**Kick-off: walking desk robot for schools**

Schools and coding clubs that buy from our catalogue want a small humanoid robot with a touch screen in its chest. It should walk on a desk, talk, gesture and take video calls. Plan for 5,000 a year.

What it must do:
- Stand up from rest and shuffle along, lifting each foot in turn. Turn its head 50° each way and raise a hand above its shoulder.
- Carry 50 g hooked on each hand.
- When power goes, settle upright and stay there with the motors off. A stop control must kill all motion while the computer runs on.

Limits:
- At most 500 mm high at rest, 600 mm standing, and 3 kg.
- Screen of at least 3 inches.
- Withstand a 50 N hand on the head, a 10 N finger on the screen, and toppling over on the desk.
- Run for a 45-minute lesson. Charge from the 19 V adapter we already stock, with its 5.5 × 2.1 mm barrel plug.
- Dry classrooms, 5 to 35 °C.
- The housing round the battery and power electronics must be of UL 94 V-0 material.

School technicians do the repairs with hand tools. They must be able to change the battery without opening the body, and any motor without breaking a part. They will stock very few kinds of spares for the moving parts.

The catalogue price is to be about 690 dollars, so parts and assembly must stay under 300.

We assemble and test in house. Our regular suppliers cover machining, castings, sheet metal, plastics, rubber, springs, turned parts, circuit assembly, motors and packaging.

# The design

## What walking asks of the joints

I size the joints at the 3 kg limit. The legs stand 75 mm apart, so on one foot the hip roll joint carries 3 × 9.81 × 0.0375 = 1.10 N m. Rising from a deep crouch, each knee lifts half the weight at up to 59 mm: 1.5 × 9.81 × 0.059 = 0.87 N m.

To lift a foot, the robot must first bring its weight over the other one. Standing with bent knees, hip and ankle roll axes are about 231 mm apart. A 9° lean moves the body 231 × sin 9° = 36 mm, almost over the leg. The soles are 98 × 134 mm, with their inner edges 2 mm from the centre line, so balance doesn't hang on the last degree.

## Seventeen axes, one motor

Each leg gets five axes, each arm three, and the neck one.

| Choice | Alternative | Why it loses |
|---|---|---|
| 5 axes a leg | 6, with hip yaw | Two more servos, 116 g and their cost; the robot can turn by shuffling |
| One 1.8 N m servo everywhere | A 1 N m servo | Hip roll needs 1.10 N m |
| The same | Small servos in the arms | A second spare, and the volume is split |
| Fork held on both ends of the shaft | Bracket on one horn | 3 kg acting 22 mm from the servo's middle tilts the shaft with 0.65 N m |
| Three cells, 11.1 V | Two cells, 7.4 V | 23.8 A at full stall becomes 36 A, too much for a 30 A connector |

The servo is 40 × 20 × 36 mm, with metal gears, a through shaft and 240° of travel. It gives 1.8 N m at stall and 0.6 N m for long.

| Axis | Needed, N m | Case |
|---|---|---|
| Neck | 0.02 | Head reaches 300°/s in 0.1 s |
| Shoulder pitch, roll | 0.26 | Arm of about 0.22 kg straight out, with 50 g at the very tip of the hand, 204 mm out |
| Elbow | 0.10 | Forearm level, with 50 g |
| Hip roll | 1.10 | One foot, briefly |
| Hip pitch | 0.53 | One foot, weight 18 mm off the axis |
| Knee | 0.87 | Rising |
| Ankle pitch, roll | 0.59 | One foot, weight within 20 mm of the axis |

Hip roll and knee exceed the lasting rating, so these are moments in a step or a rise, never held poses. Standing on both feet with bent knees asks 1.5 × 9.81 × 0.0244 = 0.36 N m of each knee.

## Legs that fold on to themselves

These servos have no brake. At rest, then, the hip covers should come down on the ankle covers, so that no gear stop carries the body. This takes a knee that folds 142°, which leaves 1.4 to 2.2 mm between the covers.

The bracket points away from the servo's tail at mid travel and swings 120° each way. If the knee servo lay along the thigh, the fold would end at 120° and leave the hips 21 mm too high. So I set the two thigh servos at right angles. The knee bracket then works between 101° and 243° from the tail, well inside its travel.

Thigh and shin are each about 60 mm long. At hip and ankle, two brackets bolted web to web put 60 mm between the roll and pitch axes.

## One bracket, fourteen times

The fork is 1.5 mm aluminium, 22 mm wide. A slot in each cheek slides over a key on the horn and fits one way round only. At stall, four M2 screws on a 10 mm square take 1.8 / (4 × 0.00707) = 64 N each. The weakest place is the web beside its 13 × 6 mm lead windows, where two strips 4.5 mm wide are left. If both cheeks share the torque, each strip bends under 900 / 17.5 = 51 N, which gives 51 × 3 / 1.69 = 91 MPa, about half the sheet's yield. If play in the rear disc's spline leaves it all to one cheek, that doubles to 182 of 193 MPa; so play, corner notches and fatigue have to be worked out, and the sheet thickened if need be. At 70,000 a year, a progressive die pays.

Neck and shoulder pitch have no room for a fork. There a cup on the horn runs in a PBT collar, whose shoulder takes tilt and push.

## Torso and head

A ribbed frame carries five servos and the motion board in front, and the battery behind. A plate ties the fronts of the hip servos together. The 3.5 inch screen sits in the chest, with the application board behind it. A 6.5 mm foam pad, squeezed to 4.4 mm, backs the display.

The head is a 118 mm ball on a metal carrier. It splits into crown, face, nape and two sides, so that each piece leaves its mould in one direction. Loudspeakers sit behind the ears.

## Skins and their processes

At 5,000 sets a year, moulds pay for all the rigid shells. Walls are mostly 2 mm, with 1° of draft.

| Pieces | Material | Process |
|---|---|---|
| U brackets, pelvis plate, head carrier | Aluminium 5052-H32 | Stamped; the carrier is then bent on a brake |
| Torso frame, neck post, shoulder hubs | PA6-GF30 V0 | Moulded |
| Elbow spacers | PA6-GF30 | Moulded |
| Bearing collars | PBT V0 | Moulded |
| Chest, back, battery door, face, nape, hip caps | ABS V0 | Moulded |
| Crown, head sides, ear discs, touch pad, arms, thighs, feet, soles, shoulder caps | ABS | Moulded |
| Hip covers | PC-ABS V0 | Moulded |
| Yokes; shin and ankle covers; shin guards | PC-ABS | Moulded |
| Eye rings and pupils; windows and badge | PC | Moulded; die-cut |
| Sole pads; battery and screen pads | EPDM; V-0 foam | Die-cut |
| Three circuit boards | FR4 | Etched and reflowed |

PC-ABS goes on the joint covers, which stand out beyond the limbs and meet the desk in a fall. Shin halves, hip caps and collars serve both sides, and the sole pad turns over to fit the other foot.

## Power and leads

Seventeen stalled servos draw 17 × 1.4 = 23.8 A, through a 30 A fuse. Each lead feeds two servos at most, 2.8 A on 3 A contacts, so each leg takes three leads, each arm two and the neck one. Finished plugs pass through bushed 13 × 6 mm windows in the brackets and curved slots in the hubs. Each joint has a bow of lead for its whole range.

The latching stop button opens the gate circuit of the servo supply. The logic has its own fuse ahead of that.

## Building and repair

1. Close the thighs round their servos; add shins, feet, and ankle and hip covers.
2. Build the arms.
3. Screw the servos and motion board to the frame, and the collars and pelvis plate to the servos.
4. Hang the legs and arms, threading the leads first.
5. Fit the head, then chest and back, plugging them up while they stand off.
6. Add the battery and its door.

Ear discs and shoulder caps lift off with a blade to show the screws beneath. Holes in the sole pads admit a driver.

## Check against the brief

| Target | Verdict |
|---|---|
| 5,000 a year | Met: moulded and stamped parts |
| 500 mm at rest, 600 mm standing | Met: 445 and 526 mm |
| 3 kg | Met by estimate: 2.35 kg |
| Stand up, lift each foot | Torque suffices for moments; gait to be tested |
| Head 50° each way | Met: 60° |
| Hand above shoulder | Met: the arm rises 150° from hanging |
| 50 g on each hand | Met: 0.26 of 0.6 N m |
| Settle upright without power | To be tested; hips come down between heel and toe |
| Stop control | Partly met: it cuts every drive and the computer runs on, but the robot then sinks into its crouch and raised arms drop. Each servo shorts its motor's windings when unpowered, to slow this, and the speed left has to be measured; will the buyer accept slow sinking, since a power cut must end in the crouch anyway? |
| 3 inch screen | Met: 3.5 inch |
| Talk, gesture, video calls | Camera, microphone, two loudspeakers, Wi-Fi and three axes an arm are there; sound and calls to be tested |
| 50 N on the head | Shells to be tested. Standing knees need 0.97 N m at 3 kg; in a deep crouch the hand pushes the robot down to rest |
| 10 N on the screen | Missed unless the user steadies it: about 6 N tips it back at rest, and less when it stands. Glass to be tested |
| Toppling | To be tested |
| 45 minutes | To be tested: 11.1 V × 2.1 Ah = 23 Wh allows 31 W on average |
| 19 V adapter | Plug and voltage met: 5.5 × 2.1 mm socket, 19 V charger; it may draw 1 A, to be checked against the adapter's rating |
| 5 to 35 °C | Charging stops when the pack passes 40 °C, so in a 35 °C room it may warm by only 5 °C: to be measured, and the current cut if it warms more; servo heat to be tested |
| V-0 housing | Met round the battery and the torso's boards: frame, chest, back and door are V-0. Missed round the motor drivers in the limbs, whose servo cases are of common PA6-GF30; the supplier must change these to a V-0 grade. Common grades in the shoulder, neck and hip openings would leave gaps in the torso's housing, so the collars, the hubs and neck post inside them, the face and nape whose skirt enters the neck opening, and the hip covers and caps are V-0 too, as is the foam. Acetal burns, so the collars are of PBT; their wear has to be tested |
| Battery change | Met: two screws and a plug |
| Motor change | Met where screws and snaps hold; to be tested in the upper arms, whose motors have studs set in threadlocker |
| Few spares | Met: one servo and one bracket, besides collar, shoulder hub, neck post and elbow spacer |
| Under 300 dollars | Not costed; one servo, one bracket and shared mouldings serve it. Servos at 300 / 17 = 17.6 dollars each would take it all, so their price must be had first, then that of other parts and assembly |

Weak spots, of which I accept only the first:
- One-legged poses can't be held.
- At rest, a push of about 23 N × 62 / 243 = 6 N on the screen tips the robot back, so the user must steady it. The heels must reach more than 10 × (268 + 81) / 23 = 152 mm behind the weight, which holds for a touch at the screen's top at full height too, as long as the motors are on; longer feet may hamper the gait, so heels and gait have to be worked out together. With the motors off at rest, that touch turns each hip, 124 mm up, with 10 × (268 − 124) / 2 = 0.72 N m, and gears that let the knees sink under 0.36 N m won't hold it: will the buyer accept a steadying hand then?
- The closing gap between hip and ankle covers can pinch a finger. The controller limits the current of the folding knees, to leave little more than the body's weight, under 3 × 9.81 = 29 N, to close it and so make this harmless; the squeeze has to be measured, also with the power cut on the way down. Thigh and shin also close behind the knee, about 30 mm from its axis, with up to 29 × 59 / 30 = 57 N; that gap must be widened or shielded.

The model below doesn't have the longer heels yet. They hold up its release, and so do:
- the buyer's answers on steadying and on slow sinking
- the measuring of the squeeze and of the sinking speed
- the gap behind the knee, the bracket's strength, the V-0 servo cases, the costing and the open tests above

design.py (build123d, millimetres) builds the pieces and their assembly, and ends with product, the parts list, where each made piece names the folder of its shop programs. Its other words: bodies: what moves as one, the first standing still; joins: how the copies of a body hold; joints: a tree, each at 0 in the pose drawn; cables: drawn only; order: each copy with the way it comes from, and how far; show: about six seconds of the product at work; yearly: how many are made in a year; spec: the ratings, loads, sizes and flows of such a product; drives: what moves each axis; tools: tool points with their payload; balances: it walks, flies, swims or balances. Part 1 of 3:

FILE: design.py
"""Tabletop humanoid with a chest screen: 17 bus servos in stamped U brackets, under moulded shells."""

import math
from bisect import bisect
from collections import defaultdict
from functools import cache
from itertools import accumulate

from build123d import *


# ---------------------------------------------------------------- skeleton
LEG_X = 37.5
HIP_Y, HIP_Z = 0, 124  # hip pitch axis
KNEE = (53, -27)  # from the hip pitch axis: forward, up
SHIN_DIP = 11  # degrees below level, from knee to ankle
SHOULDER_X, SHOULDER_Z = 105, 286  # shoulder roll axis
UPPER_ARM, CLAW_TIP = 83, 121
ARM_OUT = {1: 44, -1: 40}  # degrees from hanging: left, right
ELBOW_IN = {1: 43, -1: 35}
ELBOW_BEND, HIP_SPREAD = 90, (10, 80)  # degrees from straight: an elbow each way; a leg in and out
HEAD_Z, HEAD_R = 386, 59

# ---------------------------------------------------------------- mouldings and screws
WALL, RIB = 2, 1.2
DRAFT, BOSS_DRAFT = 1, 0.6
SMALL = dict(clear=2.4, bore=4.8, tube=7.2, boss=4.4, pilot=1.7)  # M2 and 2.2 tapping screws
LARGE = dict(clear=3.2, bore=6.2, tube=8.8, boss=5.8, pilot=2.3)  # 2.9 tapping screws
SEAT, SOCKET = 1.8, 0.8  # floor under a screw's head; recess that centres the mating boss
SNAP, CATCH_ARM, CATCH_BARB, CATCH_GAP = 0.36, (25, 65), 15, 1.2  # bead of the round caps; degrees that each of their four spring arms and its barb span; slot round it
LAP, LAP_HIGH, LAP_PLAY = (0.95, 1.85), 2, 0.05  # the lip along a seam: from the outer skin to its two faces

# ---------------------------------------------------------------- bus servo: output axis on Z, horn on +Z, tail toward +X
SERVO_NOSE, SERVO_TAIL, SERVO_SIDE, SERVO_FACE = 10, 30, 10, 18  # 40 x 20 x 36 case
HORN_R, HORN_BACK, HORN = 9, 18.4, 22
STALL = 1.8  # N m
SQUARE = [(5, 5), (-5, -5), (-5, 5), (5, -5)]  # M2 holes in horns and tail
FACE_NEAR, FACE_FAR = [(16, 7), (16, -7)], [(26, 7), (26, -7)]  # M2 holes in both faces
SIDE_HOLES = [(x, z) for x in (2, 22) for z in (-12, 12)]
NOSE_HOLES = (-12, 12)
THREAD_DEPTH = 6.2
KEY_R, KEY_REACH, KEY_HIGH, KEY_PLAY, PILOT_D = 2.15, 8.5, 1.2, 0.05, 2.5  # the key on each horn, from its axis toward -X, and its centre hole
MID_TRAVEL = Rot(0, 0, 180)  # the horn in the middle of its 240 degrees, where its key points to the tail
DOWELS, DOWEL_D = (13, 27), 2.5  # locating holes in both faces
PLUG, PLUG_IN, PLUG_GRIP = (6.5, 3.8, 9.5), 4.4, 0.04  # JST EHR-3 housing; the length that enters its socket, and how tightly
CHANNEL, CHANNEL_WIDE, CHANNEL_RAMP = 5.2, 10.4, 20  # the lead's channel along the +Y side: its floor, and where that rises to the tail
PORTS = {"nose": Pos(3, CHANNEL + 2, 0), "tail": Pos(13, CHANNEL + 2, 0) * Rot(0, 180, 0)}  # mouths of the two sockets, back to back in the channel

# ---------------------------------------------------------------- U bracket: the same frame, web toward +X
SHEET, BEND_R = 1.5, 1.5
WEB, BRACKET_R = 30, 11  # axis to the web's outside; half width
CHEEK = HORN + SHEET
PEG_HOLE, PEG_X, WEB_PILOT = 5, 19, 4  # hole for a cover's peg; hole in the web's middle
LEAD_WINDOW, LEAD_Z = (13, 6), 14.5  # a plug passes beside another lead
SCREW_HOLE = 2.2
CROSS = 2 * WEB  # roll axis to pitch axis at hip and ankle
SHIN = WEB + SERVO_TAIL
KNEE_Y, KNEE_Z = HIP_Y - KNEE[0], HIP_Z + KNEE[1]
ANKLE_AT = (SHIN * math.cos(math.radians(SHIN_DIP)), -SHIN * math.sin(math.radians(SHIN_DIP)))  # from the knee: back, up
ANKLE_Y, ANKLE_Z = KNEE_Y + ANKLE_AT[0], KNEE_Z + ANKLE_AT[1]
HIP_ROLL_Z, ANKLE_ROLL_Z = HIP_Z + CROSS, ANKLE_Z - CROSS
LIMB, RIM, COVER = 20, 22.4, 30.5  # from a limb's middle: its shell; the rim and the outside of the covers over it

# ---------------------------------------------------------------- hubs and collars of shoulders and neck
HUB_R, HUB_LONG, POST_LONG, HUB_FLOOR = 18, 11, 30, 2.5
COLLAR_R, COLLAR_HIGH, COLLAR_PLAY = 20.2, 11.6, 0.15
THRUST_R, THRUST_PLAY = 16.2, 0.2  # the collar's shoulder under the hub
HUB_LEAD, POST_SCREWS = 13.1, [(0, 13), (0, -13)]
ARC_WIDE, HUB_ARC, POST_ARC = 4.8, 40, 62  # curved lead slots in the floors: width, and degrees each way
PITCH_SERVO_X = SHOULDER_X - WEB - HUB_LONG - HORN
NECK_SERVO_Z = 291
NECK_STAY, STAY_WIDE = (22, -12), 10  # the side holes of the neck servo that the frame's two stays take
CARRIER_Z = NECK_SERVO_Z + HORN + POST_LONG

# ---------------------------------------------------------------- torso: X across, Y the height, Z out from the seam
TORSO_ROWS = [  # height, half width, depth in front, depth behind, fullness in front and behind
    (152, 12, 25, 25, 4, 4), (154, 22, 32, 31, 4, 4), (157.5, 32, 36.5, 35, 4, 4), (163.5, 41, 40, 37, 4, 4), (174, 51, 43, 39, 4, 4),
    (188, 57.5, 46, 41, 4, 4), (201, 59, 48, 42, 4, 4), (233, 65, 51, 44, 3.7, 4), (267, 71, 52, 45, 3.3, 4), (285, 72, 50.5, 45, 3, 4),
    (298, 72, 46.5, 44, 2.9, 4), (305.5, 71.5, 42.5, 43, 2.9, 4), (311, 68, 38.5, 41, 2.8, 3.8), (316.3, 53, 32.5, 35, 2.6, 3.2), (319.7, 36, 26, 26, 2.3, 2.5), (322, 19, 15, 14, 2.2, 2.2)]
HIP_GAP = dict(front=28.5, back=28.5, top=206, r=12)  # the opening in which the hips swing
NECK_R, NECK_GAP, NECK_FOOT = 23.7, {1: 1, -1: 3.5}, 317.5  # the gap in front and behind
SEAM_LAND = 243  # a break in the lip on each flank keys the halves
BIB, BIB_RISE = [(-44, 340, 3), (-38, 271, 30), (38, 271, 30), (44, 340, 3)], 1.3
DISH = [(-33, 340, 3), (-16, 293, 14), (16, 293, 14), (33, 340, 3)]
SCREEN_Z, BEZEL, BEZEL_FACE = 243.5, (98, 68), 53
GLASS, GLASS_R, GLASS_THICK = (87, 55), 3, 1.2
LCD, LCD_THICK, VIEW = (84.5, 54.5), 2.6, (76, 50)  # 3.5 inch 480 x 320 module
LCD_FACE = BEZEL_FACE - 3
PIR_Z, PIR_D, PIR_BASE = 302.5, 14, 36.5
PIR_FUNNEL = Pos(0, PIR_Z, 44.4) * Rot(-28, 0, 0)
BLADE, BLADE_FACE = [(41, 272, 5), (64.5, 272, 8), (70.2, 296, 8), (70.2, 308, 5), (41, 317.5, 5)], 43  # squared shoulder of the back
PIR_SCREWS = [(-4.5, -12), (4.5, -12)]  # in the sensor's own board
MIC_Z, MIC_D, MIC_FACE = 280, 6, 48
BADGE, BADGE_AT, FILM = (42, 17), Pos(0, 194.5, 46.2) * Rot(8.5, 0, 0), 0.8
BOARD = 1.6
APP_BOARD, APP_FACE, APP_HOLES = (72, 67), 43, [(x, y) for x in (-30, 30) for y in (-30.2, 30.2)]
CHEST_SCREWS = [(s * x, y, z) for x, y, z in ((19, 302, 29), (55, 236, 23)) for s in (1, -1)]  # X, Y, Z of the joint
BACK_SCREWS, BACK_JOINT = [(s * x, y) for x, y in ((32, 303), (54, 249), (LEG_X, 208)) for s in (1, -1)], 29
PACK, PACK_Z, PACK_FACE = (98, 110), 243, 49  # raised panel on the back
BATTERY, BATTERY_Z, BATTERY_SEAT = (69, 56, 19), 255, 23.5  # three 18650 cells
DOOR, DOOR_Z, DOOR_SCREWS, DOOR_CHIN = (87, 77), 248.5, [(-40, 0), (40, 0)], 17  # its lower corners are cut back round two screws
HATCH = (71, 71)  # lays open the battery, its plug and the service socket
PANEL_Z, PANEL_X, PANEL_HOLE = 199.5, (-19, 0, 19), 8.2  # power button, charging socket, stop button
FRAME_THICK, FRAME_FRONT = 2.5, -HIP_Y - SERVO_FACE
FRAME_BACK = FRAME_FRONT - FRAME_THICK
FRAME_SEAT = FRAME_BACK + 0.6  # sunk, so that the servos' screws grip two diameters
FRAME_OUTLINE = [(22, 226, 4), (24, 196.5, 2), (48.5, 196.5, 3), (61, 232, 6), (61, 252, 6), (58, 258, 6), (58, 294, 3), (38, 294, 3), (38, 308, 3)]
HIP_SCREWS = [(s * LEG_X + y, HIP_ROLL_Z + x) for s in (1, -1) for x, y in FACE_NEAR + FACE_FAR]
MOTION_Z, MOTION_BACK = 235.5, -11
MOTION_HALF = [(22, -46, 2), (22, -18, 1), (49, -18, 2), (49, 18, 2)]  # its tongue hangs between the hips, open to the rear
MOTION_BOARD = MOTION_HALF + [(-x, y, r) for x, y, r in MOTION_HALF[::-1]]
MOTION_HOLES = [(x, y) for x in (-45.5, 45.5) for y in (-14.5, 14.5)] + [(-12, -6)]  # the last takes the push on the battery's plug
MOTION_SOCKETS = {"battery": (-11, -17.5), "service": (13.5, -14), "panel": (0, -28.5), "link": (-45, 0)}  # all but the link on its back
BUS_SOCKETS = {"neck": (0, 14.4), "hip": (12, 14.4), "arm": (24, 14.4), "shoulder": (36, 14.4), "thigh": (25, -14.4), "ankle": (36.5, -14.4)}  # of the left side
APP_SOCKETS = {"link": (0, -29.5), "head": (-18.5, 29), "microphone": (13.5, 29), "sensor": (21.8, 29), "speakers": (-29, 22), "display": (29.5, 2)}
FACE_SOCKETS = {"head": (0, 0), "pad": (0, 13)}
PELVIS, PELVIS_Z = (98, 18), HIP_ROLL_Z + 21
CONNECTOR, CONNECTOR_IN, CONNECTOR_GRIP = (15.8, 8.2, 16), 7.5, 14  # XT60I socket; the length of its plug inside it and outside
DRUM_R, DRUM_HALF, DRUM_TOP = 17.5, 19.5, 11  # the barrel on each hip roll axis, which fills the window of the hip's cover
DRUM_RIBS, DRUM_PITCH, DRUM_RIB, DRUM_RIB_R = 7, 5.5, 2.2, 19.8
DRUM_FOOT = 4.5  # its foot reaches so far past the axis, and its ribs end so far short of it

# ---------------------------------------------------------------- head: about its centre
BAND, LIP, LIP_R = 44.5, 47.5, (55.2, 56.9)  # half width of the middle band; its lip under the sides
BROW = 13  # degrees by which the crown dips in front
EYE_OUT, EYE_DOWN, EYE_D, PUPIL_D, EYE_HOLE, EYE_PROUD = 30.5, 7.5, 39.5, 26, 30, 1
CAMERA_UP, CAMERA_D = 28, 13.5
CAMERA_LAND = 1  # the rim that the camera's window is glued to
MOUTH_DOWN, MOUTH = 38.5, (17, 6.5)
PAD_BACK, PAD_D = 10, 36
EAR_TILT = 5  # degrees by which each pod's axis dips, from the head's centre
POD_ROOT, POD_RIM, POD_GROOVE = 35, (28, 57.4), (23.8, 25)  # radii: where the pod flares from the ball; its rim, and how high; its groove at floor and rim
EAR_R, EAR_TOP, EAR_DOME, EAR_FLOOR = 21, 58.6, 200, 51.3
EAR_SLOTS, EAR_SLOT = 24, (2.6, 3)  # wide, high
EAR_SPIGOT, EAR_SEAT = 18.9, 56.2
CARRIER_SHEET = 2  # also its bend radius
CARRIER_X, CARRIER_WIDE, CARRIER_TAB, EAR_SCREWS = 30, 24, 27.5, [(0, 13.5), (0, -13.5)]
NECK_NOTCH = (8.5, 320, 327.5)  # in each side of the skirt, behind the seam: its length, foot and top
NAPE_SCREWS = [(5.5, -28), (-5.5, -28)]
FACE_TIES, TIE_JOINT = [(36, -29), (-36, -29)], 8  # screws from the nape into the face shell
BROW_LAP, NAPE_LAP = 12.5, 37  # half widths of the lips under the crown
FACE_FRONT, FACE_HOLES = 33, [(-18, -27), (18, -27), (0, -19)]  # the face board
FACE_BOARD = [(-38, -20, 3), (-15, -41, 3), (15, -41, 3), (38, -20, 3), (38, 8, 3), (12, 36, 3), (-12, 36, 3), (-38, 8, 3)]
SPEAKER, FOIL_D = (35, 15, 7), 30

# ---------------------------------------------------------------- arms: X down the limb, Z out from the seam
YOKE_R, YOKE_BAND, YOKE_END, YOKE_TOP, YOKE_FLOOR = 25.8, 20.3, 32.6, 28.4, 1.8
YOKE_RING, YOKE_GAP = 23.3, 25  # round flange beside the torso; where it begins
CAP_D, CAP_TOP, CAP_DOME = 46, 32, 285
YOKE_DISH, CAP_BORE, CAP_LIP = CAP_D / 2 + 0.2, 21, 26.6
ARM_R, ARM_FORK = 21, 58.5
ARM_PROFILE = [(120, -9, 3), (120, 29, 3), (53, 29, 20), (30.5, 24, 6), (26.5, LIMB, 3), (-35, LIMB, 3), (-35, -9, 3)]
ARM_SCREWS, ARM_JOINT = [(41.5, 11.5), (41.5, -11.5)], 14
TOP_SCREWS, TOP_JOINT = [(-4, 14.6), (-4, -14.6)], 8  # under the yoke's disc
SPACER, STUD = UPPER_ARM - WEB - SERVO_TAIL, 33  # from the roll servo to the elbow bracket; the M2 studs through it
FOREARM_R, WRIST, RING_D = 20, 45.5, 1.5
ARM_SLOT, ELBOW_SLOT, ELBOW_SLOT_TURN = 12, 16, 52  # lead slots; the forearm's lies in the crook of the elbow
PALM = [(-FOREARM_R, -FOREARM_R, FOREARM_R), (50.5, -FOREARM_R, 30), (64, -22.5, 50), (91, -22, 7), (100.5, 19.5, 7), (68, 23.7, 60), (50.5, FOREARM_R, 30), (-FOREARM_R, FOREARM_R, FOREARM_R)]
GRIP = [(95, -7.6, 7.8), (126, -7.6, 7.8), (98, 1, 8)]
THUMB, FINGER, FINGER_HIGH = [(77, -17.3, 4.2), (102, -18.2, 3.9)], [(85, 13.6, 6.5), (101, -12, -19.5), (CLAW_TIP - 3, 4.6, 3), (100.5, 13.4, 5.4)], 17.5
HAND_SCREWS, HAND_JOINT = [(75.5, -7), (75.5, 15)], 8

# ---------------------------------------------------------------- legs: X fore and aft, Y up, Z out from the seam
HIP_HALF, HIP_ARCH, HIP_WINDOW = 26, 25, (22.3, 46)  # half depth; top of the arch over the thigh; half width and sill of the barrel's window
HIP_PLATE, HIP_LID = 29.5, 44  # the outer side; the top of the inner cover
HIP_OUTLINE = [(-HIP_HALF, 24, 30), (-19.5, -18.5, 16), (19.5, -18.5, 16), (HIP_HALF, 24, 30)]
HIP_CHEEK, HIP_WAIST, HIP_FLARE = 20.3, (48, 22.8, -5), (18, HIP_PLATE - 30, 30)  # the round cheek's radius; the circles of the waist and the flare under it
HIP_HOOK, HIP_DRIVER = 4, 10  # where the cheek ends, short of the roll axis; room for the driver at the horn's screws
HIP_BOSSES, HIP_JOINT = [(16, 35.5), (-16, 35.5)], 10
THIGH = [(0, 0, 15), (29, -21, -6), (*KNEE, 18), (87, -8, -20), (62, 10, 5)]
THIGH_SCREWS, THIGH_JOINT = [(60.5, 8.6), (37, 8.6)], 8
LEDGE, LEDGE_HIGH = [(19, 2.2, 1), (62.6, 2.2, 1.5), (62.6, -7, 1), (64.8, -7, 1), (64.8, 4.4, 3.5), (19, 4.4, 1)], 1.6  # on each thigh's outer side
CHEEK_FACET, ANKLE_FACET = ((7, COVER), (31.5, 27)), ((-4, COVER), (18.5, 26.8))  # from and to: Y, Z
SHIN_CHEEK = [(0, 0.5, 28.5), (13, -12.5, 14), (29, -0.7, 8)]  # the tail stays over the web, so that the mould opens
SHIN_UNDER, SHIN_SIDE = 15.5, 26.5  # from here on along the knee's bracket: the housing's underside; the side of the web between cheek and housing
SHIN_WEB = [(12, -SHIN_UNDER, 3), (39.5, -SHIN_UNDER, 4), (37, 16, 3), (13, 11.5, 3)]
SHIN_HOUSING = [(28, 4 - SHIN_UNDER, 4), (SHIN, 0, SHIN_UNDER), (28, 10, 4)]
SCOOP_AXIS, SCOOP_R, SCOOP_WALL = (1.5, 8), 43.5, 3  # the guard sweeps round an axis so far behind and below the knee's
SCOOP_SIDES, SCOOP_CORNER, SCOOP_BOW = (27.7, 26.1), 10.5, (75, 13)  # half widths at its axis and at its floor; the floor's bow, radius and degrees each way
SCOOP_BACK = (33.4, 35)  # the cross wall at its back, which ties the screw tubes
SCOOP_RIM, SCOOP_RAKE = -4.5, 31  # its open front: where it begins, and the degrees by which it leans back
ANKLE_OUTLINE = [(-22.2, -33, 5), (22.2, -33, 5), (18.5, 18.5, 16), (-18.5, 18.5, 16)]
ANKLE_ARCH, ANKLE_BOSSES, ANKLE_JOINT = -20, [(15.3, -25.5), (-15.3, -25.5)], 17

# ---------------------------------------------------------------- left foot, where it stands
SOLE = [(2, -71, 24), (100, -71, 26), (100, 63, 24), (2, 63, 20)]
PAD_THICK, PAD_INSET, SOLE_TOP = 1, 0.6, 12
FOOT_ROWS = [  # height, inner side, outer side, toe, heel, fullness
    (SOLE_TOP, 2.8, 99.2, -62, 62, 4.6), (24, 3.5, 96, -57.5, 61, 4.4), (35, 7, 91, -47, 57.5, 4.2), (42, 12, 85, -34, 52.5, 4), (46, 18, 78, -21, 46, 4), (48, 28, 68, -7, 33, 4)]
FOOT_WINDOW, FOOT_SILL, FOOT_LINING = [(-10, -22, 1), (78, -22, 1), (78, 37, 1), (-10, 37, 1)], 34, 1.4
PAD_HOLE = 6  # a driver reaches the sole's screws through the pad
FOOT_SCREWS = [(20, -45), (82, -43), (18, 50), (83, 49)]


# ================================================================ ways of building
def rounded(corners):
    """The circles (x, y, r) that round the corners (x, y, r) of an anticlockwise polygon; r is negative in a hollow corner."""
    circles = []
    for a, b, c in zip(corners[-1:] + corners[:-1], corners, corners[1:] + corners[:1]):
        u, v = ((Vector(q[:2]) - Vector(p[:2])).normalized() for p, q in ((a, b), (b, c)))
        r = math.copysign(b[2], u.cross(v).Z)
        centre = Vector(b[:2]) + Vector(-u.Y - v.Y, u.X + v.X) * (r / (1 + u.dot(v)))
        if all(math.dist(k[:2], (centre.X, centre.Y)) > 1e-6 for k in circles):
            circles.append((centre.X, centre.Y, r))
    return circles


def oblong(wide, high, r, x=0, y=0):
    return rounded([(x + i * wide / 2, y + j * high / 2, r) for i, j in ((-1, -1), (1, -1), (1, 1), (-1, 1))])


def outline(circles, inset=0):
    """The face inside a band that runs anticlockwise round the circles."""
    pairs = list(zip(circles, circles[1:] + circles[:1]))
    ways = [math.atan2(b[1] - a[1], b[0] - a[0]) - math.asin((b[2] - a[2]) / math.dist(a[:2], b[:2])) for a, b in pairs]
    on = lambda c, t: Vector(c[0] + (c[2] - inset) * math.sin(t), c[1] - (c[2] - inset) * math.cos(t))
    edges = []
    for (a, b), before, way in zip(pairs, ways[-1:] + ways[:-1], ways):
        turn = (way - before) % math.tau - math.tau * (a[2] < 0)
        edges += [Edge.make_three_point_arc(on(a, before), on(a, before + turn / 2), on(a, way)), Edge.make_line(on(a, way), on(b, way))]
    return Face(Wire(edges))


def prism(circles, z0, z1, inset=0, edge=0, draft=DRAFT):
    """The outline, true at z0, drawn in by the draft toward z1, where its edge is rounded."""
    face = outline(circles, inset).moved(Pos(0, 0, z0))
    if draft < 0:
        return Solid.make_loft([face.outer_wire(), outline(circles, inset + (z1 - z0) * math.tan(math.radians(draft))).moved(Pos(0, 0, z1)).outer_wire()], ruled=True)
    solid = Solid.extrude_taper(face, (0, 0, z1 - z0), draft) if draft else Solid.extrude(face, (0, 0, z1 - z0))
    return solid.fillet(edge, solid.faces().sort_by(Axis.Z)[-1].edges()) if edge > 0 else solid


def hollow(circles, top, edge=0, low=0):
    """The room inside prism(circles, low, top), open below."""
    return prism(circles, low - 1, top - WALL, WALL - math.tan(math.radians(DRAFT)), max(edge - WALL, 0))


def through(circles, plane, inset=0):
    """A side outline, run right through the piece."""
    return Solid.extrude(plane.offset(-150).location * outline(circles, inset), plane.z_dir * 300)


def across(profile, plane, inset=0):
    """The same, from the corners of a polygon."""
    return through(rounded(profile), plane, inset)


def carved(circles, roof, inset=0, edge=0, low=0):
    """A drafted outline under a shaped roof, rounded where the two meet."""
    foot = min(-4, low - 2)
    solid = (prism(circles, foot, 36, inset + foot * math.tan(math.radians(DRAFT))) & roof).solid()
    if edge > 0:
        top = [e for f in solid.faces() if abs(abs(f.normal_at().Z) - math.sin(math.radians(DRAFT))) > 1e-4 and f.center().Z > foot + 0.1 for e in f.edges()]
        solid = solid.fillet(edge, [e for e in top if sum(e.is_same(k) for k in top) == 1 and e.center().Z > foot + 0.1])
    return (solid & block(-200, 200, -200, 200, low, 50)).solid()


def block(x0, x1, y0, y1, z0, z1):
    return Solid.make_box(abs(x1 - x0), abs(y1 - y0), abs(z1 - z0), Plane((min(x0, x1), min(y0, y1), min(z0, z1))))


def pin(x, y, z0, z1, d, draft=0):
    """A round along Z, of diameter d at z0, that grows by the draft toward z1."""
    plane, grow = Plane((x, y, z0), x_dir=(1, 0, 0), z_dir=(0, 0, z1 - z0)), abs(z1 - z0) * math.tan(math.radians(draft))
    return Solid.make_cone(d / 2, d / 2 + grow, abs(z1 - z0), plane) if draft else Solid.make_cylinder(d / 2, abs(z1 - z0), plane)


def rib(x0, x1, y0, y1, tip, root):
    """A rib of that plan at its tip, thicker by the draft toward its root."""
    grow = abs(root - tip) * math.tan(math.radians(BOSS_DRAFT))
    plan = lambda z, g: Wire.make_rect(abs(x1 - x0) + 2 * g, abs(y1 - y0) + 2 * g, Plane(((x0 + x1) / 2, (y0 + y1) / 2, z)))
    return Solid.make_loft([plan(tip, 0), plan(root, grow)], ruled=True)


def web(x, y, root, turn=0):
    """Joins a screw tube to the wall beside it, toward +Y and turned from there."""
    return rib(-2.9, 2.9, 0, 10, 0.3, root).moved(Pos(x, y, 0) * Rot(0, 0, turn))


def turned(points):
    """A solid of revolution about Z through points (r, z); a point (r, z, "arc") lies on an arc between its neighbours."""
    at, edges = lambda p: Vector(p[0], 0, p[1]), []
    for a, b, c in zip(points, points[1:] + points[:1], points[2:] + points[:2]):
        if len(a) == 2:
            edges.append(Edge.make_three_point_arc(at(a), at(b), at(c)) if len(b) == 3 else Edge.make_line(at(a), at(b)))
    return Solid.revolve(Face(Wire(edges)), 360, Axis.Z)


def ball_arc(radius, r0=None, r1=None, z0=None, z1=None):
    """Points for turned(): an arc of a ball about the origin, between two radii or heights."""
    a, b = (math.asin(r / radius) if z is None else math.acos(z / radius) for r, z in ((r0, z0), (r1, z1)))
    return [(radius * math.sin(t), radius * math.cos(t), *mark) for t, mark in ((a, ()), ((a + b) / 2, ("arc",)), (b, ()))]


def counterbore(x, y, seat, to, size=SMALL):
    return pin(x, y, seat, to, size["bore"], BOSS_DRAFT)


def screw_way(x, y, joint, to, size=SMALL, socket=True):
    """What a screw needs in its tube: counterbore from the side of `to`, clearance hole, and the socket for the boss at `joint`."""
    way = math.copysign(1, to - joint)
    cuts = [counterbore(x, y, joint + way * SEAT, to, size), pin(x, y, joint - way, joint + way * (SEAT + 1), size["clear"])]
    return cuts + [pin(x, y, joint, joint - way * 2, size["boss"] + 0.25, 8)] * socket


def pilot(x, y, mouth, depth, size=SMALL):
    """A cored pilot hole for a tapping screw, with its lead-in; depth is signed along Z."""
    way = math.copysign(1, depth)
    return [pin(x, y, mouth + depth, mouth - way, size["pilot"] - 0.12, BOSS_DRAFT), pin(x, y, mouth + way * 0.6, mouth - way * 0.1, size["pilot"] - 0.2, 35)]


def centre_pin(root):
    """Enters the hole in a horn's key."""
    r = PILOT_D / 2 - 0.05
    return turned([(0, HORN - 1), (r - 0.3, HORN - 1), (r, HORN - 0.6), (r, CHEEK), (r + 0.06, root), (0, root)])


def pegs(frame, root):
    """A pin in the horn and a hollow peg in the bracket, each with a shoulder that bears on the cheek."""
    peg = turned([(1.2, HORN + 0.3), (PEG_HOLE / 2 - 0.45, HORN + 0.3), (PEG_HOLE / 2 - 0.11, HORN + 0.6), (PEG_HOLE / 2 - 0.11, CHEEK), (3.3, CHEEK), (3.4, root), (1.1, root)])
    return [centre_pin(root).fuse(rib(-RIB / 2, RIB / 2, -4, 4, CHEEK, root)).moved(frame), peg.moved(frame * Pos(PEG_X, 0, 0))]


def horn_key(z0, z1, play=0, edge=0):
    return prism([(KEY_R - KEY_REACH, 0, KEY_R), (0, 0, KEY_R)], z0, z1, -play, edge, 0)


def polar(r, degrees):
    return r * math.cos(math.radians(degrees)), r * math.sin(math.radians(degrees))


def stretches(profile, first, last):
    """Four stretches of a turned ring, each between two angles; their ends are drafted."""
    low, high = min(p[1] for p in profile), max(p[1] for p in profile)
    wedge = prism(rounded([(*polar(r, turn), 0.2) for r, turn in ((13, first), (30, first), (30, last), (13, last))]), low - 0.1, high + 0.1, draft=0.8)
    return [(turned(profile) & wedge).moved(Rot(0, 0, 90 * k)) for k in range(4)]


def cap_bead(r, low, lip):
    """Points for turned(), up a cap's bore: 30 degrees to lead in, and 45 to let go and to strip from the core."""
    return [(r + 0.4, low), (r, low + 0.7), (r, lip), (r + SNAP, lip + SNAP), (r + SNAP, lip + 1.3)]


def barbs(r, lip):
    """At the free ends of the spring arms that hold a cap whose bead has the radius r."""
    tip = r + SNAP - 0.02
    return stretches([(r - 0.8, lip - 0.13), (r - 0.15, lip - 0.13), (tip, lip + SNAP), (tip, lip + 0.8), (r - 0.4, lip + 2.1), (r - 0.8, lip + 2.1)], CATCH_ARM[0] + 0.5, CATCH_ARM[0] + CATCH_BARB)


def catch_windows(r, lip, low, floor, inner=0):
    """Through the floor along each spring arm; with inner, under the arm too, from that radius."""
    start = [(inner + 0.1, lip - 0.13), (inner, low)] if inner else [(r - 0.22, low)]
    return stretches([(r + 1.3, low), (r + 1.2, floor), (r + 0.7, lip + 0.5), (r + 0.48, lip + 0.5), (r - 0.15, lip - 0.13), *start], CATCH_ARM[0] - 4, CATCH_ARM[1])


def catch_slots(inner, outer, low, high):
    """Behind each spring arm, and across its free end."""
    lean = (high - low) * math.tan(math.radians(DRAFT))
    ring = lambda r0, r1: [(r0, low), (r1, low), (r1 - lean, high), (r0 + lean, high)]
    return stretches(ring(inner - CATCH_GAP, inner), CATCH_ARM[0] - 4, CATCH_ARM[1]) + stretches(ring(inner - 0.5, outer), CATCH_ARM[0] - 4, CATCH_ARM[0])


def servo_ribs(frame, reach, places=(3, 22)):
    """Ribs from the side walls that locate a servo's case."""
    return [rib(x - RIB / 2, x + RIB / 2, s * (SERVO_SIDE + 0.2), s * reach, 11, LIMB).moved(frame) for x in places for s in (1, -1)]


def servo_holes(frame, holes):
    """The hole for a servo's horn, and those for its screws."""
    return [h.moved(frame) for h in (pin(0, 0, 15, 22, 2 * HORN_R + 1.5), *(pin(x, y, 15, 22, SMALL["clear"]) for x, y in holes))]


def lead_slot(wide, high=2.6):
    """Half of the slot in a limb's round end, toward -X, by which its lead comes in."""
    return across([(-wide / 2 - 0.4, -4, 1), (wide / 2 + 0.4, -4, 1), (wide / 2, high, 2), (-wide / 2, high, 2)], Plane.YZ) & block(-30, -7, -50, 50, -5, 9)


def arch(x0, x1, top, r, plane):
    """A drafted notch from the seam up to top, between x0 and x1."""
    return across([(x0 - 1, -12, 1), (x1 + 1, -12, 1), (x1, top, r), (x0, top, r)], plane)


def stations(rows, inset, count):
    """Rows (x, four extents, two fullnesses) at even steps along curves through the given ones, moved in by inset."""
    steps = [math.hypot(b[0] - a[0], max(abs(v - u) for u, v in zip(a[1:5], b[1:5]))) for a, b in zip(rows, rows[1:])]
    rates = [[(v - u) / h for u, v in zip(a, b)] for a, b, h in zip(rows, rows[1:], steps)]
    slopes = [rates[0], *([2 * p * q / (p + q) if p * q > 0 else 0 for p, q in zip(a, b)] for a, b in zip(rates, rates[1:])), rates[-1]]
    run, out = [0, *accumulate(steps)], []

    def at(s):
        k = min(max(bisect(run, s) - 1, 0), len(steps) - 1)
        t, h = (s - run[k]) / steps[k], steps[k]
        if not 0 <= t <= 1:
            return [a + (b - a) * t for a, b in zip(rows[k], rows[k + 1])]
        return [(1 + 2 * t) * (1 - t) ** 2 * a + t * (1 - t) ** 2 * h * p + t * t * (3 - 2 * t) * b + t * t * (t - 1) * h * q for a, b, p, q in zip(rows[k], rows[k + 1], slopes[k], slopes[k + 1])]

    for i in range(count):
        s = i * run[-1] / (count - 1)
        row, before, after = at(s), at(s - 2), at(s + 2)
        lean = [(after[j] - before[j]) / (after[0] - before[0]) for j in (1, 2, 3, 4)]
        mean = (lean[1] - lean[0] + lean[3] - lean[2]) / 4
        shift = inset * mean / math.hypot(1, mean)
        out.append((row[0] + shift, *(row[j + 1] + m * shift + inset * math.hypot(1, m) * (-1) ** j for j, m in enumerate(lean)), *row[5:]))
    return out


def half_section(x, y0, y1, mid, top, power, slope):
    """Half an oval across X, from y1 over top to y0; power 2 is an ellipse, 5 nearly square. It leans in from mid by slope."""
    y, half, high = (y0 + y1) / 2, (y1 - y0) / 2, top - mid
    lean, turns = min(slope * abs(high), 0.6 * half), [k * math.pi / 400 for k in range(401)]
    rise = [abs(math.sin(t)) ** (2 / power) if 0 < k < 400 else 0 for k, t in enumerate(turns)]
    fine = [Vector(x, y + (half - lean * r) * math.copysign(abs(math.cos(t)) ** (2 / power), math.cos(t)), mid + high * r) for t, r in zip(turns, rise)]
    run = [0, *accumulate((b - a).length for a, b in zip(fine, fine[1:]))]
    spots = [(bisect(run, s := run[-1] * k / 16) - 1, s) for k in range(1, 16)]
    points = [fine[0], *(fine[i] + (fine[i + 1] - fine[i]) * ((s - run[i]) / (run[i + 1] - run[i])) for i, s in spots), fine[-1]]
    ways = [Vector(0, -lean, way * high).normalized() * (run[-1] / 16) for way in (1, -1)]
    return Edge.make_spline(points, ways, parameters=list(range(17)), scale=False)


# ================================================================ servo, bracket, hubs
def make_bus_plug(less=0):
    """Its mouth plane is x = 0; two bevelled corners key it."""
    with BuildPart() as plug:
        with Locations((PLUG_IN, 0, 0)):
            Box(PLUG[0], PLUG[1] - less, PLUG[2] - less, align=(Align.MAX, Align.CENTER, Align.CENTER))
        chamfer(plug.edges().filter_by(Axis.X).group_by(Axis.Y)[-1], 0.8)
    return plug.part


def make_servo_case():
    """The case holds motor, four spur stages, two ball bearings, potentiometer and driver. Its plugs lie lengthwise, sunk in its side."""
    nose, tail, out = PORTS["nose"].position.X, PORTS["tail"].position.X, SERVO_SIDE + 1
    with BuildPart() as case:
        add(prism(rounded([(-SERVO_NOSE, -SERVO_SIDE, 5), (SERVO_TAIL, -SERVO_SIDE, 1.5), (SERVO_TAIL, SERVO_SIDE, 1.5), (-SERVO_NOSE, SERVO_SIDE, 5)]), -SERVO_FACE, SERVO_FACE, draft=0))
        Cylinder(3.05, 2 * SERVO_FACE, mode=Mode.SUBTRACT)
        add([Solid.make_cylinder(1, THREAD_DEPTH, Plane(at, z_dir=way)) for at, way in SERVO_THREADS], mode=Mode.SUBTRACT)
        add([pin(x, 0, s * SERVO_FACE, s * (SERVO_FACE - 2.5), DOWEL_D) for x in DOWELS for s in (1, -1)], mode=Mode.SUBTRACT)
        with BuildSketch():
            Polygon((-SERVO_NOSE - 1, CHANNEL), (nose, CHANNEL), (nose, out), (-SERVO_NOSE - 1, out), align=None)
            Polygon((tail, CHANNEL), (CHANNEL_RAMP, CHANNEL), (SERVO_TAIL + 1, SERVO_SIDE - 1), (SERVO_TAIL + 1, out), (tail, out), align=None)
        extrude(amount=CHANNEL_WIDE / 2, both=True, mode=Mode.SUBTRACT)
        add([BUS_SOCKET.moved(port) for port in PORTS.values()], mode=Mode.SUBTRACT)
    return case.part


BUS_SOCKET = make_bus_plug(PLUG_GRIP)
SERVO_THREADS = [
    *(((x, y, s * SERVO_FACE), (0, 0, -s)) for x, y in FACE_NEAR + FACE_FAR for s in (1, -1)),
    *(((x, s * SERVO_SIDE, z), (0, -s, 0)) for x, z in SIDE_HOLES for s in (1, -1)),
    *(((SERVO_TAIL, y, z), (-1, 0, 0)) for y, z in SQUARE),
    *(((-SERVO_NOSE, 0, z), (1, 0, 0)) for z in NOSE_HOLES)]


def make_servo_output():
    """Horn and rear disc. The disc floats 0.3 each way on its spline, and so takes up the scatter of a bracket's width; it is drawn as screwed up"""
    half = [(3, HORN_BACK), (HORN_R, HORN_BACK), (HORN_R, HORN - 0.4), (HORN_R - 0.4, HORN), (0, HORN)]
    with BuildPart() as output:
        add(turned([*((r, -z) for r, z in half[::-1]), *half]))
        with Locations(Location(), Rot(180, 0, 0)):
            add(horn_key(HORN - 0.2, HORN + KEY_HIGH, edge=0.3))
            add(pin(0, 0, HORN - 2, HORN + 2, PILOT_D), mode=Mode.SUBTRACT)
        with Locations(*SQUARE):
            Cylinder(1, 2 * HORN, mode=Mode.SUBTRACT)
    return output.part


FORK_SLOT = KEY_R + KEY_PLAY
FORK_MOUTH = [(-BRACKET_R - 0.5, -FORK_SLOT - 1.5), (2 - BRACKET_R, -FORK_SLOT), (2 - BRACKET_R, FORK_SLOT), (-BRACKET_R - 0.5, FORK_SLOT + 1.5)]


def make_u_bracket():
    """The slot in each cheek slides over a horn's key, one way round only, and its end stops on the axis."""
    with BuildPart() as bracket:
        with BuildSketch(Plane.XZ) as section:
            with Locations((WEB, 0)):
                RectangleRounded(3 * WEB, 2 * CHEEK, BEND_R + SHEET, align=(Align.MAX, Align.CENTER))
            with Locations((WEB - SHEET, 0)):
                RectangleRounded(4 * WEB, 2 * HORN, BEND_R, align=(Align.MAX, Align.CENTER), mode=Mode.SUBTRACT)
        extrude(amount=BRACKET_R + 1, both=True)
        with BuildSketch():
            SlotCenterPoint((WEB, 0), (0, 0), 2 * BRACKET_R)
            with Locations(*SQUARE):
                Circle(SCREW_HOLE / 2, mode=Mode.SUBTRACT)
            with Locations((PEG_X, 0)):
                Circle(PEG_HOLE / 2, mode=Mode.SUBTRACT)
            SlotCenterPoint((-BRACKET_R, 0), (0, 0), 2 * FORK_SLOT, mode=Mode.SUBTRACT)
            Polygon(*FORK_MOUTH, align=None, mode=Mode.SUBTRACT)
        extrude(amount=CHEEK + 1, both=True, mode=Mode.INTERSECT)
        with BuildSketch(Plane.YZ.offset(WEB)):
            with Locations(*SQUARE):
                Circle(SCREW_HOLE / 2)
            Circle(WEB_PILOT / 2)
            with Locations((0, LEAD_Z), (0, -LEAD_Z)):
                RectangleRounded(*LEAD_WINDOW, 1.5)
        extrude(amount=-SHEET, mode=Mode.SUBTRACT)
    return bracket.part


THRUST = HORN - SERVO_FACE - THRUST_PLAY


def make_bearing_collar():
    """Stands on a servo's face, centred on its shaft by two dowels. Its bore has the journal's taper, and its shoulder takes a push on the hub."""
    bore, far = HUB_R + COLLAR_PLAY, FACE_FAR[0]
    foot = prism([(0, 0, COLLAR_R + 0.1), (far[0], -far[1], 4), (*far, 4)], 0, WALL, draft=0) & block(HORN_R + 1.5, 40, -30, 30, -1, 3)
    dowel = turned([(0, -2), (DOWEL_D / 2 - 0.35, -2), (DOWEL_D / 2 - 0.02, -1.6), (DOWEL_D / 2 - 0.02, 0.5), (0, 0.5)])
    with BuildPart() as collar:
        add(turned([(bore + 0.2, 0), (COLLAR_R + 0.2, 0), (COLLAR_R, COLLAR_HIGH), (bore + 0.4, COLLAR_HIGH), (bore, COLLAR_HIGH - 0.5), (bore - 0.1, THRUST), (THRUST_R, THRUST), (THRUST_R, WALL - 0.1), (bore + 0.2, WALL - 0.1)]))
        add(foot)
        add(rib(COLLAR_R - 1, far[0] + 3, -RIB / 2, RIB / 2, 5, 1))
        with Locations(*[(x, 0) for x in DOWELS]):
            add(dowel)
        with Locations(*FACE_FAR):
            Cylinder(SMALL["clear"] / 2, 3 * WALL, mode=Mode.SUBTRACT)
    return collar.part


def lead_arc(middle, span):
    """A curved slot through a hub's floor. A plug passes it, and the lead stays beside the servo's case while the hub turns."""
    with BuildSketch(Plane.XY.offset(-1)) as slot:
        SlotArc(Edge.make_circle(HUB_LEAD, start_angle=middle - span, end_angle=middle + span), ARC_WIDE)
    return Solid.extrude(slot.sketch.face(), (0, 0, HUB_FLOOR + 1.5))


def hub_cup(long, journal):
    """A cup whose floor, at z = 0, is screwed to a horn; it runs in a collar up to `journal`."""
    lean = (long - journal) * math.tan(math.radians(BOSS_DRAFT))
    inner = HUB_R - WALL - 0.2
    return turned([(0, 0), (HUB_R - 0.7, 0), (HUB_R - 0.1, 0.6), (HUB_R, journal - 3), (HUB_R, journal), (HUB_R + lean, long), (inner + long / 80, long), (inner, HUB_FLOOR), (0, HUB_FLOOR)])


JOURNAL = SERVO_FACE + COLLAR_HIGH - HORN


def hub_notches():
    """In the rim, for the barbs of the bracket's bush."""
    return [prism(oblong(LEAD_WINDOW[0] + 2, 9, 1, 0, s * (HUB_R - 2)), HUB_LONG - 1.6, HUB_LONG + 1, draft=-5) for s in (1, -1)]


def make_shoulder_hub():
    with BuildPart() as hub:
        add(hub_cup(HUB_LONG, JOURNAL))
        add([pin(x, y, HUB_LONG, 1, 5.2, BOSS_DRAFT) for x, y in SQUARE])
        add([pin(x, y, -1, HUB_LONG + 1, SCREW_HOLE, BOSS_DRAFT) for x, y in SQUARE], mode=Mode.SUBTRACT)
        add([horn_key(-1, KEY_HIGH + 0.1, KEY_PLAY).moved(MID_TRAVEL), lead_arc(180, HUB_ARC)], mode=Mode.SUBTRACT)  # the lead's slot is on the side of the servo's nose
        add(hub_notches(), mode=Mode.SUBTRACT)
    return hub.part


def make_neck_post():
    with BuildPart() as post:
        add(hub_cup(POST_LONG, JOURNAL))
        for x, y in POST_SCREWS:
            add([pin(x, y, POST_LONG, 1, SMALL["boss"] - 0.2, BOSS_DRAFT), rib(-1.6, 1.6, y, y * 1.27, POST_LONG - 1, 1)])
            add(pilot(x, y, POST_LONG, -12), mode=Mode.SUBTRACT)
        add([pin(x, y, -1, HUB_FLOOR + 1, SCREW_HOLE) for x, y in SQUARE], mode=Mode.SUBTRACT)
        add([horn_key(-1, KEY_HIGH + 0.1, KEY_PLAY).moved(Rot(0, 0, -90) * MID_TRAVEL), lead_arc(0, POST_ARC)], mode=Mode.SUBTRACT)
    return post.part


# ================================================================ arms
def yoke_skin(inset=0):
    plan = [(0, 0, YOKE_R), (19.5, -YOKE_BAND - 10, -10), (YOKE_END - 4, 4 - YOKE_BAND, 4), (YOKE_END - 4, YOKE_BAND - 4, 4), (19.5, YOKE_BAND + 10, -10)]
    ring = Solid.make_cylinder(YOKE_RING - inset, 20, Plane.YZ.offset(YOKE_GAP - 2)) & prism(oblong(2 * YOKE_END, 80, 4), -1, 16, inset)
    return prism(plan, -1, YOKE_TOP - inset, inset, 2.8 - inset * 0.9).fuse(ring) & block(-50, 50, -50, 50, -1 * (inset > 1), 50)


def yoke_notches():
    """For the upper arm, and for the hub."""
    return [arch(-40, YOKE_GAP, RIM, 2, Plane.XZ), Solid.make_cylinder(HUB_R + 0.5, 30, Plane.YZ.offset(WEB - 0.6))]


def yoke_windows():
    """A blade pushed through one of them lifts the cap."""
    return catch_windows(CAP_BORE, CAP_LIP, CHEEK - 0.5, CHEEK + YOKE_FLOOR)


def make_yoke_half():
    floor, inner, outer = CHEEK + YOKE_FLOOR, CAP_BORE - 1.95, CAP_BORE - 0.15
    with BuildPart() as yoke:
        add(yoke_skin())
        add(yoke_skin(WALL) - pin(0, 0, CHEEK, 40, 2 * YOKE_DISH + 3, 2), mode=Mode.SUBTRACT)
        add(yoke_notches(), mode=Mode.SUBTRACT)
        add(pin(0, 0, floor, YOKE_TOP + 1, 2 * YOKE_DISH, DRAFT), mode=Mode.SUBTRACT)
        add(stretches([(inner + 0.02, floor - 0.5), (outer, floor - 0.5), (outer, CAP_LIP - 0.13), (outer - 0.25, CAP_LIP + 2.1), (inner + 0.1, CAP_LIP + 2.1)], CATCH_ARM[0] + 0.2, CATCH_ARM[1] + 10))  # spring arms
        add(barbs(CAP_BORE, CAP_LIP))
        add([*yoke_windows(), *catch_slots(inner, CAP_BORE + 0.5, CHEEK - 0.5, floor + 0.2)], mode=Mode.SUBTRACT)
        add([pin(x, y, HORN, YOKE_TOP, SMALL["clear"]) for x, y in SQUARE], mode=Mode.SUBTRACT)
        add(centre_pin(CHEEK + 0.5))
        add(block(YOKE_GAP + 1.6, WEB, YOKE_RING - LAP[1], YOKE_RING - LAP[0], -LAP_HIGH, 0.3))  # lip, and the rebate for the other half's
        add(block(YOKE_GAP - 1, WEB + 0.2, -HUB_R - 2, LAP[0] - LAP_PLAY - YOKE_RING, -1, LAP_HIGH + 0.2), mode=Mode.SUBTRACT)
    return yoke.part


def make_shoulder_cap():
    """Four spring arms of 11 N/mm hold it: about 16 N puts it on, and 28 N takes it off."""
    low, r = CHEEK + YOKE_FLOOR, CAP_D / 2
    dome = lambda top, r0, r1: [(p[0], p[1] - CAP_DOME + top, *p[2:]) for p in ball_arc(CAP_DOME, r0, r1)]
    with BuildPart() as cap:
        add(turned([*dome(CAP_TOP, 0, r - 3), (r - 0.9, CAP_TOP - 1.55, "arc"), (r - 0.06, YOKE_TOP + 0.7), (r, low), *cap_bead(CAP_BORE, low, CAP_LIP), *dome(CAP_TOP - WALL, CAP_BORE + 0.1, 0)]))
    return cap.part


def make_elbow_spacer():
    """Nuts on four studs clamp the elbow's bracket through it to the tail of the roll servo."""
    with BuildPart() as spacer:
        with Locations(Rot(0, 0, 45), Rot(0, 0, -45)):
            add(rib(-7, 7, -0.7, 0.7, SPACER, 0))
        add([pin(x, y, SPACER, 0, 4.6, BOSS_DRAFT) for x, y in SQUARE])
        add(pin(0, 0, SPACER + SHEET - 0.2, 0, WEB_PILOT - 0.15, BOSS_DRAFT))
        add([pin(x, y, SPACER + 0.1, -1, SCREW_HOLE, BOSS_DRAFT) for x, y in SQUARE], mode=Mode.SUBTRACT)
    return spacer.part


ARM_OUTLINE = [(0, 0, ARM_R), (UPPER_ARM, 0, ARM_R)]
ELBOW_BRACKET = Pos(UPPER_ARM, 0, 0) * Rot(0, 0, 180)


def upper_arm_skin(inset=0):
    return carved(ARM_OUTLINE, across(ARM_PROFILE, Plane.XZ, inset), inset, 4 - inset, -1 * (inset > 1))


def upper_arm_notches():
    return [arch(ARM_FORK, 120, RIM, 4, Plane.XZ), lead_slot(ARM_SLOT)]


def upper_arm_half(bosses):
    roots = [rib(ARM_FORK - 3.4, ARM_FORK - 1.9, s * (BRACKET_R + 0.5), s * ARM_R, 0.2, 29) for s in (1, -1)]
    room = upper_arm_skin(WALL).cut(*bosses, *roots, *pegs(ELBOW_BRACKET, 28), *servo_ribs(Location(), ARM_R))
    return upper_arm_skin().cut(room, *upper_arm_notches(), *servo_holes(Location(), FACE_NEAR))

ARM_JOINTS = [*((x, y, ARM_JOINT) for x, y in ARM_SCREWS), *((x, y, TOP_JOINT) for x, y in TOP_SCREWS)]


def make_upper_arm_front():
    webs = [web(x, y, LIMB, math.degrees(math.atan2(-x, y))) for x, y in TOP_SCREWS]
    with BuildPart() as arm:
        add(upper_arm_half([*(pin(x, y, -joint - SOCKET, 30, SMALL["tube"], BOSS_DRAFT) for x, y, joint in ARM_JOINTS), *webs]))
        for x, y, joint in ARM_JOINTS:
            add(pin(x, y, -joint - SOCKET, 1, SMALL["tube"], BOSS_DRAFT))
            add(screw_way(x, y, -joint, 31), mode=Mode.SUBTRACT)
    return arm.part


def make_upper_arm_rear():
    with BuildPart() as arm:
        add(upper_arm_half([pin(x, y, joint, 30, SMALL["boss"], BOSS_DRAFT) for x, y, joint in ARM_JOINTS]))
        for x, y, joint in ARM_JOINTS:
            add(pilot(x, y, joint, 9.5), mode=Mode.SUBTRACT)
    return arm.part


def forearm_skin(inset=0):
    low = -1 * (inset > 1)
    palm = prism(rounded(PALM), low, LIMB - inset, inset, 6 - inset) - prism(GRIP, -2, 25, -inset, draft=-DRAFT)
    return palm.fuse(*(prism(part, low, FINGER_HIGH - inset, inset, 2.3 - inset if inset < 1 else 0) for part in (THUMB, FINGER)))


def wrist_band(cord):
    """The ring's path round both halves, a little outside their skin."""
    lean = LIMB * math.tan(math.radians(DRAFT))
    corners = [(-FOREARM_R + lean, -LIMB, 6), (FOREARM_R - lean, -LIMB, 6), (FOREARM_R, 0, 150), (FOREARM_R - lean, LIMB, 6), (-FOREARM_R + lean, LIMB, 6), (-FOREARM_R, 0, 150)]
    path = Plane.YZ.location * outline(rounded(corners), -0.15).outer_wire()
    return Solid.sweep(Face(Wire.make_circle(cord / 2, Plane(path @ 0, z_dir=path % 0))), path)


def make_wrist_ring():
    with BuildPart() as ring:
        add(wrist_band(RING_D))
    return ring.part


def elbow_slot():
    return lead_slot(ELBOW_SLOT).moved(Rot(0, 0, ELBOW_SLOT_TURN))


def forearm_half(bosses):
    room = forearm_skin(WALL).cut(*bosses, *servo_ribs(Location(), FOREARM_R))
    return forearm_skin().cut(room, elbow_slot(), *servo_holes(Location(), FACE_NEAR)).cut(wrist_band(RING_D).moved(Pos(WRIST, 0, 0)))


@cache
def make_left_forearm_front():
    with BuildPart() as arm:
        add(forearm_half([*(pin(x, y, -HAND_JOINT - SOCKET, 21, LARGE["tube"], BOSS_DRAFT) for x, y in HAND_SCREWS), web(*HAND_SCREWS[1], LIMB)]))
        for x, y in HAND_SCREWS:
            add(pin(x, y, -HAND_JOINT - SOCKET, 1, LARGE["tube"], BOSS_DRAFT))
            add(screw_way(x, y, -HAND_JOINT, 22, LARGE), mode=Mode.SUBTRACT)
    return arm.part


@cache
def make_right_forearm_rear():
    with BuildPart() as arm:
        add(forearm_half([pin(x, y, HAND_JOINT, 21, LARGE["boss"], BOSS_DRAFT) for x, y in HAND_SCREWS]))
        for x, y in HAND_SCREWS:
            add(pilot(x, y, HAND_JOINT, 10, LARGE), mode=Mode.SUBTRACT)
    return arm.part


def mirrored(shape, plane):
    with BuildPart() as other:
        add(shape)
        mirror(about=plane, mode=Mode.REPLACE)
    return other.part


def make_right_forearm_front():
    return mirrored(make_left_forearm_front(), Plane.XZ)


def make_left_forearm_rear():
    return mirrored(make_right_forearm_rear(), Plane.XZ)


# ================================================================ legs
PITCH_BRACKET = {"hip": Rot(0, 0, 90), "ankle": Rot(0, 0, -90)}
HIP_SEAM = HIP_HALF + RIM * math.tan(math.radians(DRAFT))  # half depth where the two covers meet, at the inner side of the thigh's arch


def hip_plan(top, r):
    return rounded([*HIP_OUTLINE, (HIP_HALF, top, r), (-HIP_HALF, top, r)])


def hip_outer_skin(inset=0):
    """Front, back and outer side in one: a round cheek about the roll axis, a waist, and the flare to the plate over the thigh."""
    profile = [(CROSS + HIP_CHEEK - 1.8, -33, 3), (CROSS, 0, HIP_CHEEK), HIP_WAIST, HIP_FLARE, (-30, HIP_PLATE - 3, 3), (-30, -33, 3)]
    return carved(hip_plan(95, 4), through(profile, Plane.YZ, inset), inset, 3.4 - inset, -RIM - (inset > 1))


def hip_inner_skin(inset=0):
    low = RIM - (inset > 1)
    return prism(hip_plan(HIP_LID, 4), low, COVER - inset, inset + (low - 2 * RIM) * math.tan(math.radians(DRAFT)), 3.4 - inset)


def hip_notches():
    """For the thigh; and, behind the belly, for the roll horn and the driver that reaches its screws."""
    thigh = across([(-40, -30, 1), (HIP_ARCH + 0.5, -30, 1), (HIP_ARCH - 0.4, RIM, 5), (-40, RIM, 1)], Plane.YZ)
    horn = [(HIP_LID - 2, -RIM - 4, 1), (95, -RIM - 4, 1), (95, HIP_HOOK - 1, 1), (CROSS + HIP_DRIVER + 2, HIP_HOOK + 3, -3), (CROSS, 0, HIP_DRIVER)]
    return [thigh, through(horn, Plane.YZ)]


def hip_window():
    half, sill = HIP_WINDOW
    return prism(oblong(2 * half, 50, 1.5, 0, sill + 25), 0, COVER, draft=BOSS_DRAFT)


def hip_tongues():
    """On the inner cover's front and back walls: they centre it in the outer one."""
    face, ends = HIP_SEAM - WALL - 2 * LAP_PLAY, (HIP_ARCH + 3, HIP_LID - 6)
    tongues = [rib(s * (face - RIB), s * face, *ends, RIM - LAP_HIGH, COVER - 1.6) for s in (1, -1)]
    return tongues + [rib(s * (face - 0.5), s * (face + 1), ends[0] + 0.5, ends[1] - 0.5, RIM, COVER - 1.6) for s in (1, -1)]


def make_hip_outer_cover():
    bosses = [pin(x, y, HIP_JOINT, COVER, SMALL["boss"], BOSS_DRAFT) for x, y in HIP_BOSSES]
    with BuildPart() as cover:
        add(hip_outer_skin())
        add(hip_outer_skin(WALL).cut(*bosses, *pegs(PITCH_BRACKET["hip"], HIP_PLATE - 1)), mode=Mode.SUBTRACT)
        add([*hip_notches(), hip_window()], mode=Mode.SUBTRACT)
        for x, y in HIP_BOSSES:
            add(pilot(x, y, HIP_JOINT, 10), mode=Mode.SUBTRACT)
    return cover.part


def make_hip_inner_cover():
    """A shallow lid; its screw tubes reach across to the outer cover."""
    with BuildPart() as cover:
        add(hip_inner_skin())
        add(hip_inner_skin(WALL).cut(*pegs(PITCH_BRACKET["hip"], COVER - 1)), mode=Mode.SUBTRACT)
        add(hip_tongues())
        for x, y in HIP_BOSSES:
            add(pin(x, y, -HIP_JOINT - SOCKET, COVER - 1, SMALL["tube"], BOSS_DRAFT))
            add(screw_way(x, y, -HIP_JOINT, COVER + 1), mode=Mode.SUBTRACT)
    return cover.part


def drum_room():
    """For the servo, and the hollow of the barrel beside it."""
    lean = math.tan(math.radians(BOSS_DRAFT))
    nose = lambda z: -SERVO_NOSE + (z - DRUM_FOOT) * lean
    above = across([(nose(-9), -9, 0.5), (30, -9, 0.5), (30, 25, 0.5), (nose(25), 25, 0.5)], Plane.YZ)
    inside = Solid.make_cylinder(DRUM_R - WALL, 60, Plane.YZ.offset(-30)) & prism(oblong(2 * (DRUM_HALF - WALL), 30, 1, 0, DRUM_TOP - WALL - 15), DRUM_FOOT, 25)
    return above & inside.fuse(block(-30, 30, -30, 30, -9, SERVO_SIDE + 0.2))


def make_hip_cap():
    """A closed barrel with low ribs, on the hip roll axis; its foot is screwed under the servo's nose."""
    along, flank, tip = Rot(0, 90, 0), 0.55, DRUM_RIB_R - DRUM_RIB / 2
    ridge = turned([(SERVO_NOSE + 1, -DRUM_RIB / 2 - flank), (tip, -DRUM_RIB / 2), (DRUM_RIB_R, 0, "arc"), (tip, DRUM_RIB / 2), (SERVO_NOSE + 1, DRUM_RIB / 2 + flank)])
    seat = SERVO_NOSE + WALL
    body = oblong(2 * DRUM_HALF, DRUM_TOP + seat, 0.8, 0, (DRUM_TOP - seat) / 2)
    with BuildPart() as cap:
        add(prism(body, DRUM_FOOT, 25) & Solid.make_cylinder(DRUM_R, 60, Plane.YZ.offset(-30)))
        with Locations(*[Pos((k - (DRUM_RIBS - 1) / 2) * DRUM_PITCH, 0, 0) * along for k in range(DRUM_RIBS)]):
            add(ridge)
        add(prism(oblong(60, 40, 1, 0, DRUM_TOP - 20), DRUM_FOOT, 25), mode=Mode.INTERSECT)
        add(prism(body, DRUM_FOOT, -DRUM_FOOT, draft=BOSS_DRAFT))
        add(drum_room(), mode=Mode.SUBTRACT)
        for x in NOSE_HOLES:
            add(through([(x, -DRUM_FOOT - 2, SCREW_HOLE / 2 + 0.1), (x, 0, SCREW_HOLE / 2)], Plane.XZ), mode=Mode.SUBTRACT)
    return cap.part


KNEE_SERVO = Pos(*KNEE, 0) * Rot(0, 0, 90)


def thigh_skin(inset=0):
    return prism(THIGH, -1 * (inset > 1), LIMB - inset, inset, 3 - inset)


def thigh_notches():
    return [lead_slot(16).moved(Rot(0, 0, -25)), lead_slot(20).moved(Pos(*KNEE, 0) * Rot(0, 0, 65))]


def thigh_half(bosses):
    ribs = [*servo_ribs(Location(), 15), *servo_ribs(KNEE_SERVO, 19, (3,)), rib(SERVO_TAIL + 0.2, KNEE[0] - SERVO_SIDE - 0.2, -5.6, -4.4, 11, LIMB)]
    return thigh_skin().cut(thigh_skin(WALL).cut(*bosses, *ribs), *thigh_notches(), *servo_holes(Location(), FACE_FAR), *servo_holes(KNEE_SERVO, FACE_FAR))


@cache
def make_thigh_lid():
    with BuildPart() as thigh:
        webs = [*(web(x, y, LIMB) for x, y in THIGH_SCREWS), web(*THIGH_SCREWS[0], LIMB, -90), web(*THIGH_SCREWS[0], LIMB, -45)]
        add(thigh_half([*(pin(x, y, -THIGH_JOINT - SOCKET, LIMB, SMALL["tube"], BOSS_DRAFT) for x, y in THIGH_SCREWS), *webs]))
        for x, y in THIGH_SCREWS:
            add(pin(x, y, -THIGH_JOINT - SOCKET, 1, SMALL["tube"], BOSS_DRAFT))
            add(screw_way(x, y, -THIGH_JOINT, LIMB + 1), mode=Mode.SUBTRACT)
        mirror(about=Plane.XY, mode=Mode.REPLACE)
    return thigh.part


@cache
def make_thigh_base():
    with BuildPart() as thigh:
        add(thigh_half([pin(x, y, THIGH_JOINT, LIMB, SMALL["boss"], BOSS_DRAFT) for x, y in THIGH_SCREWS]))
        for x, y in THIGH_SCREWS:
            add(pilot(x, y, THIGH_JOINT, 10), mode=Mode.SUBTRACT)
    return thigh.part


def with_ledge(half, side):
    ledge = prism(rounded(LEDGE), LIMB - 0.5, LIMB + LEDGE_HIGH, edge=0.6, draft=2)
    with BuildPart() as thigh:
        add(half)
        add(ledge if side > 0 else ledge.mirror(Plane.XY))
    return thigh.part


def make_left_thigh_lid():
    return with_ledge(make_thigh_lid(), -1)
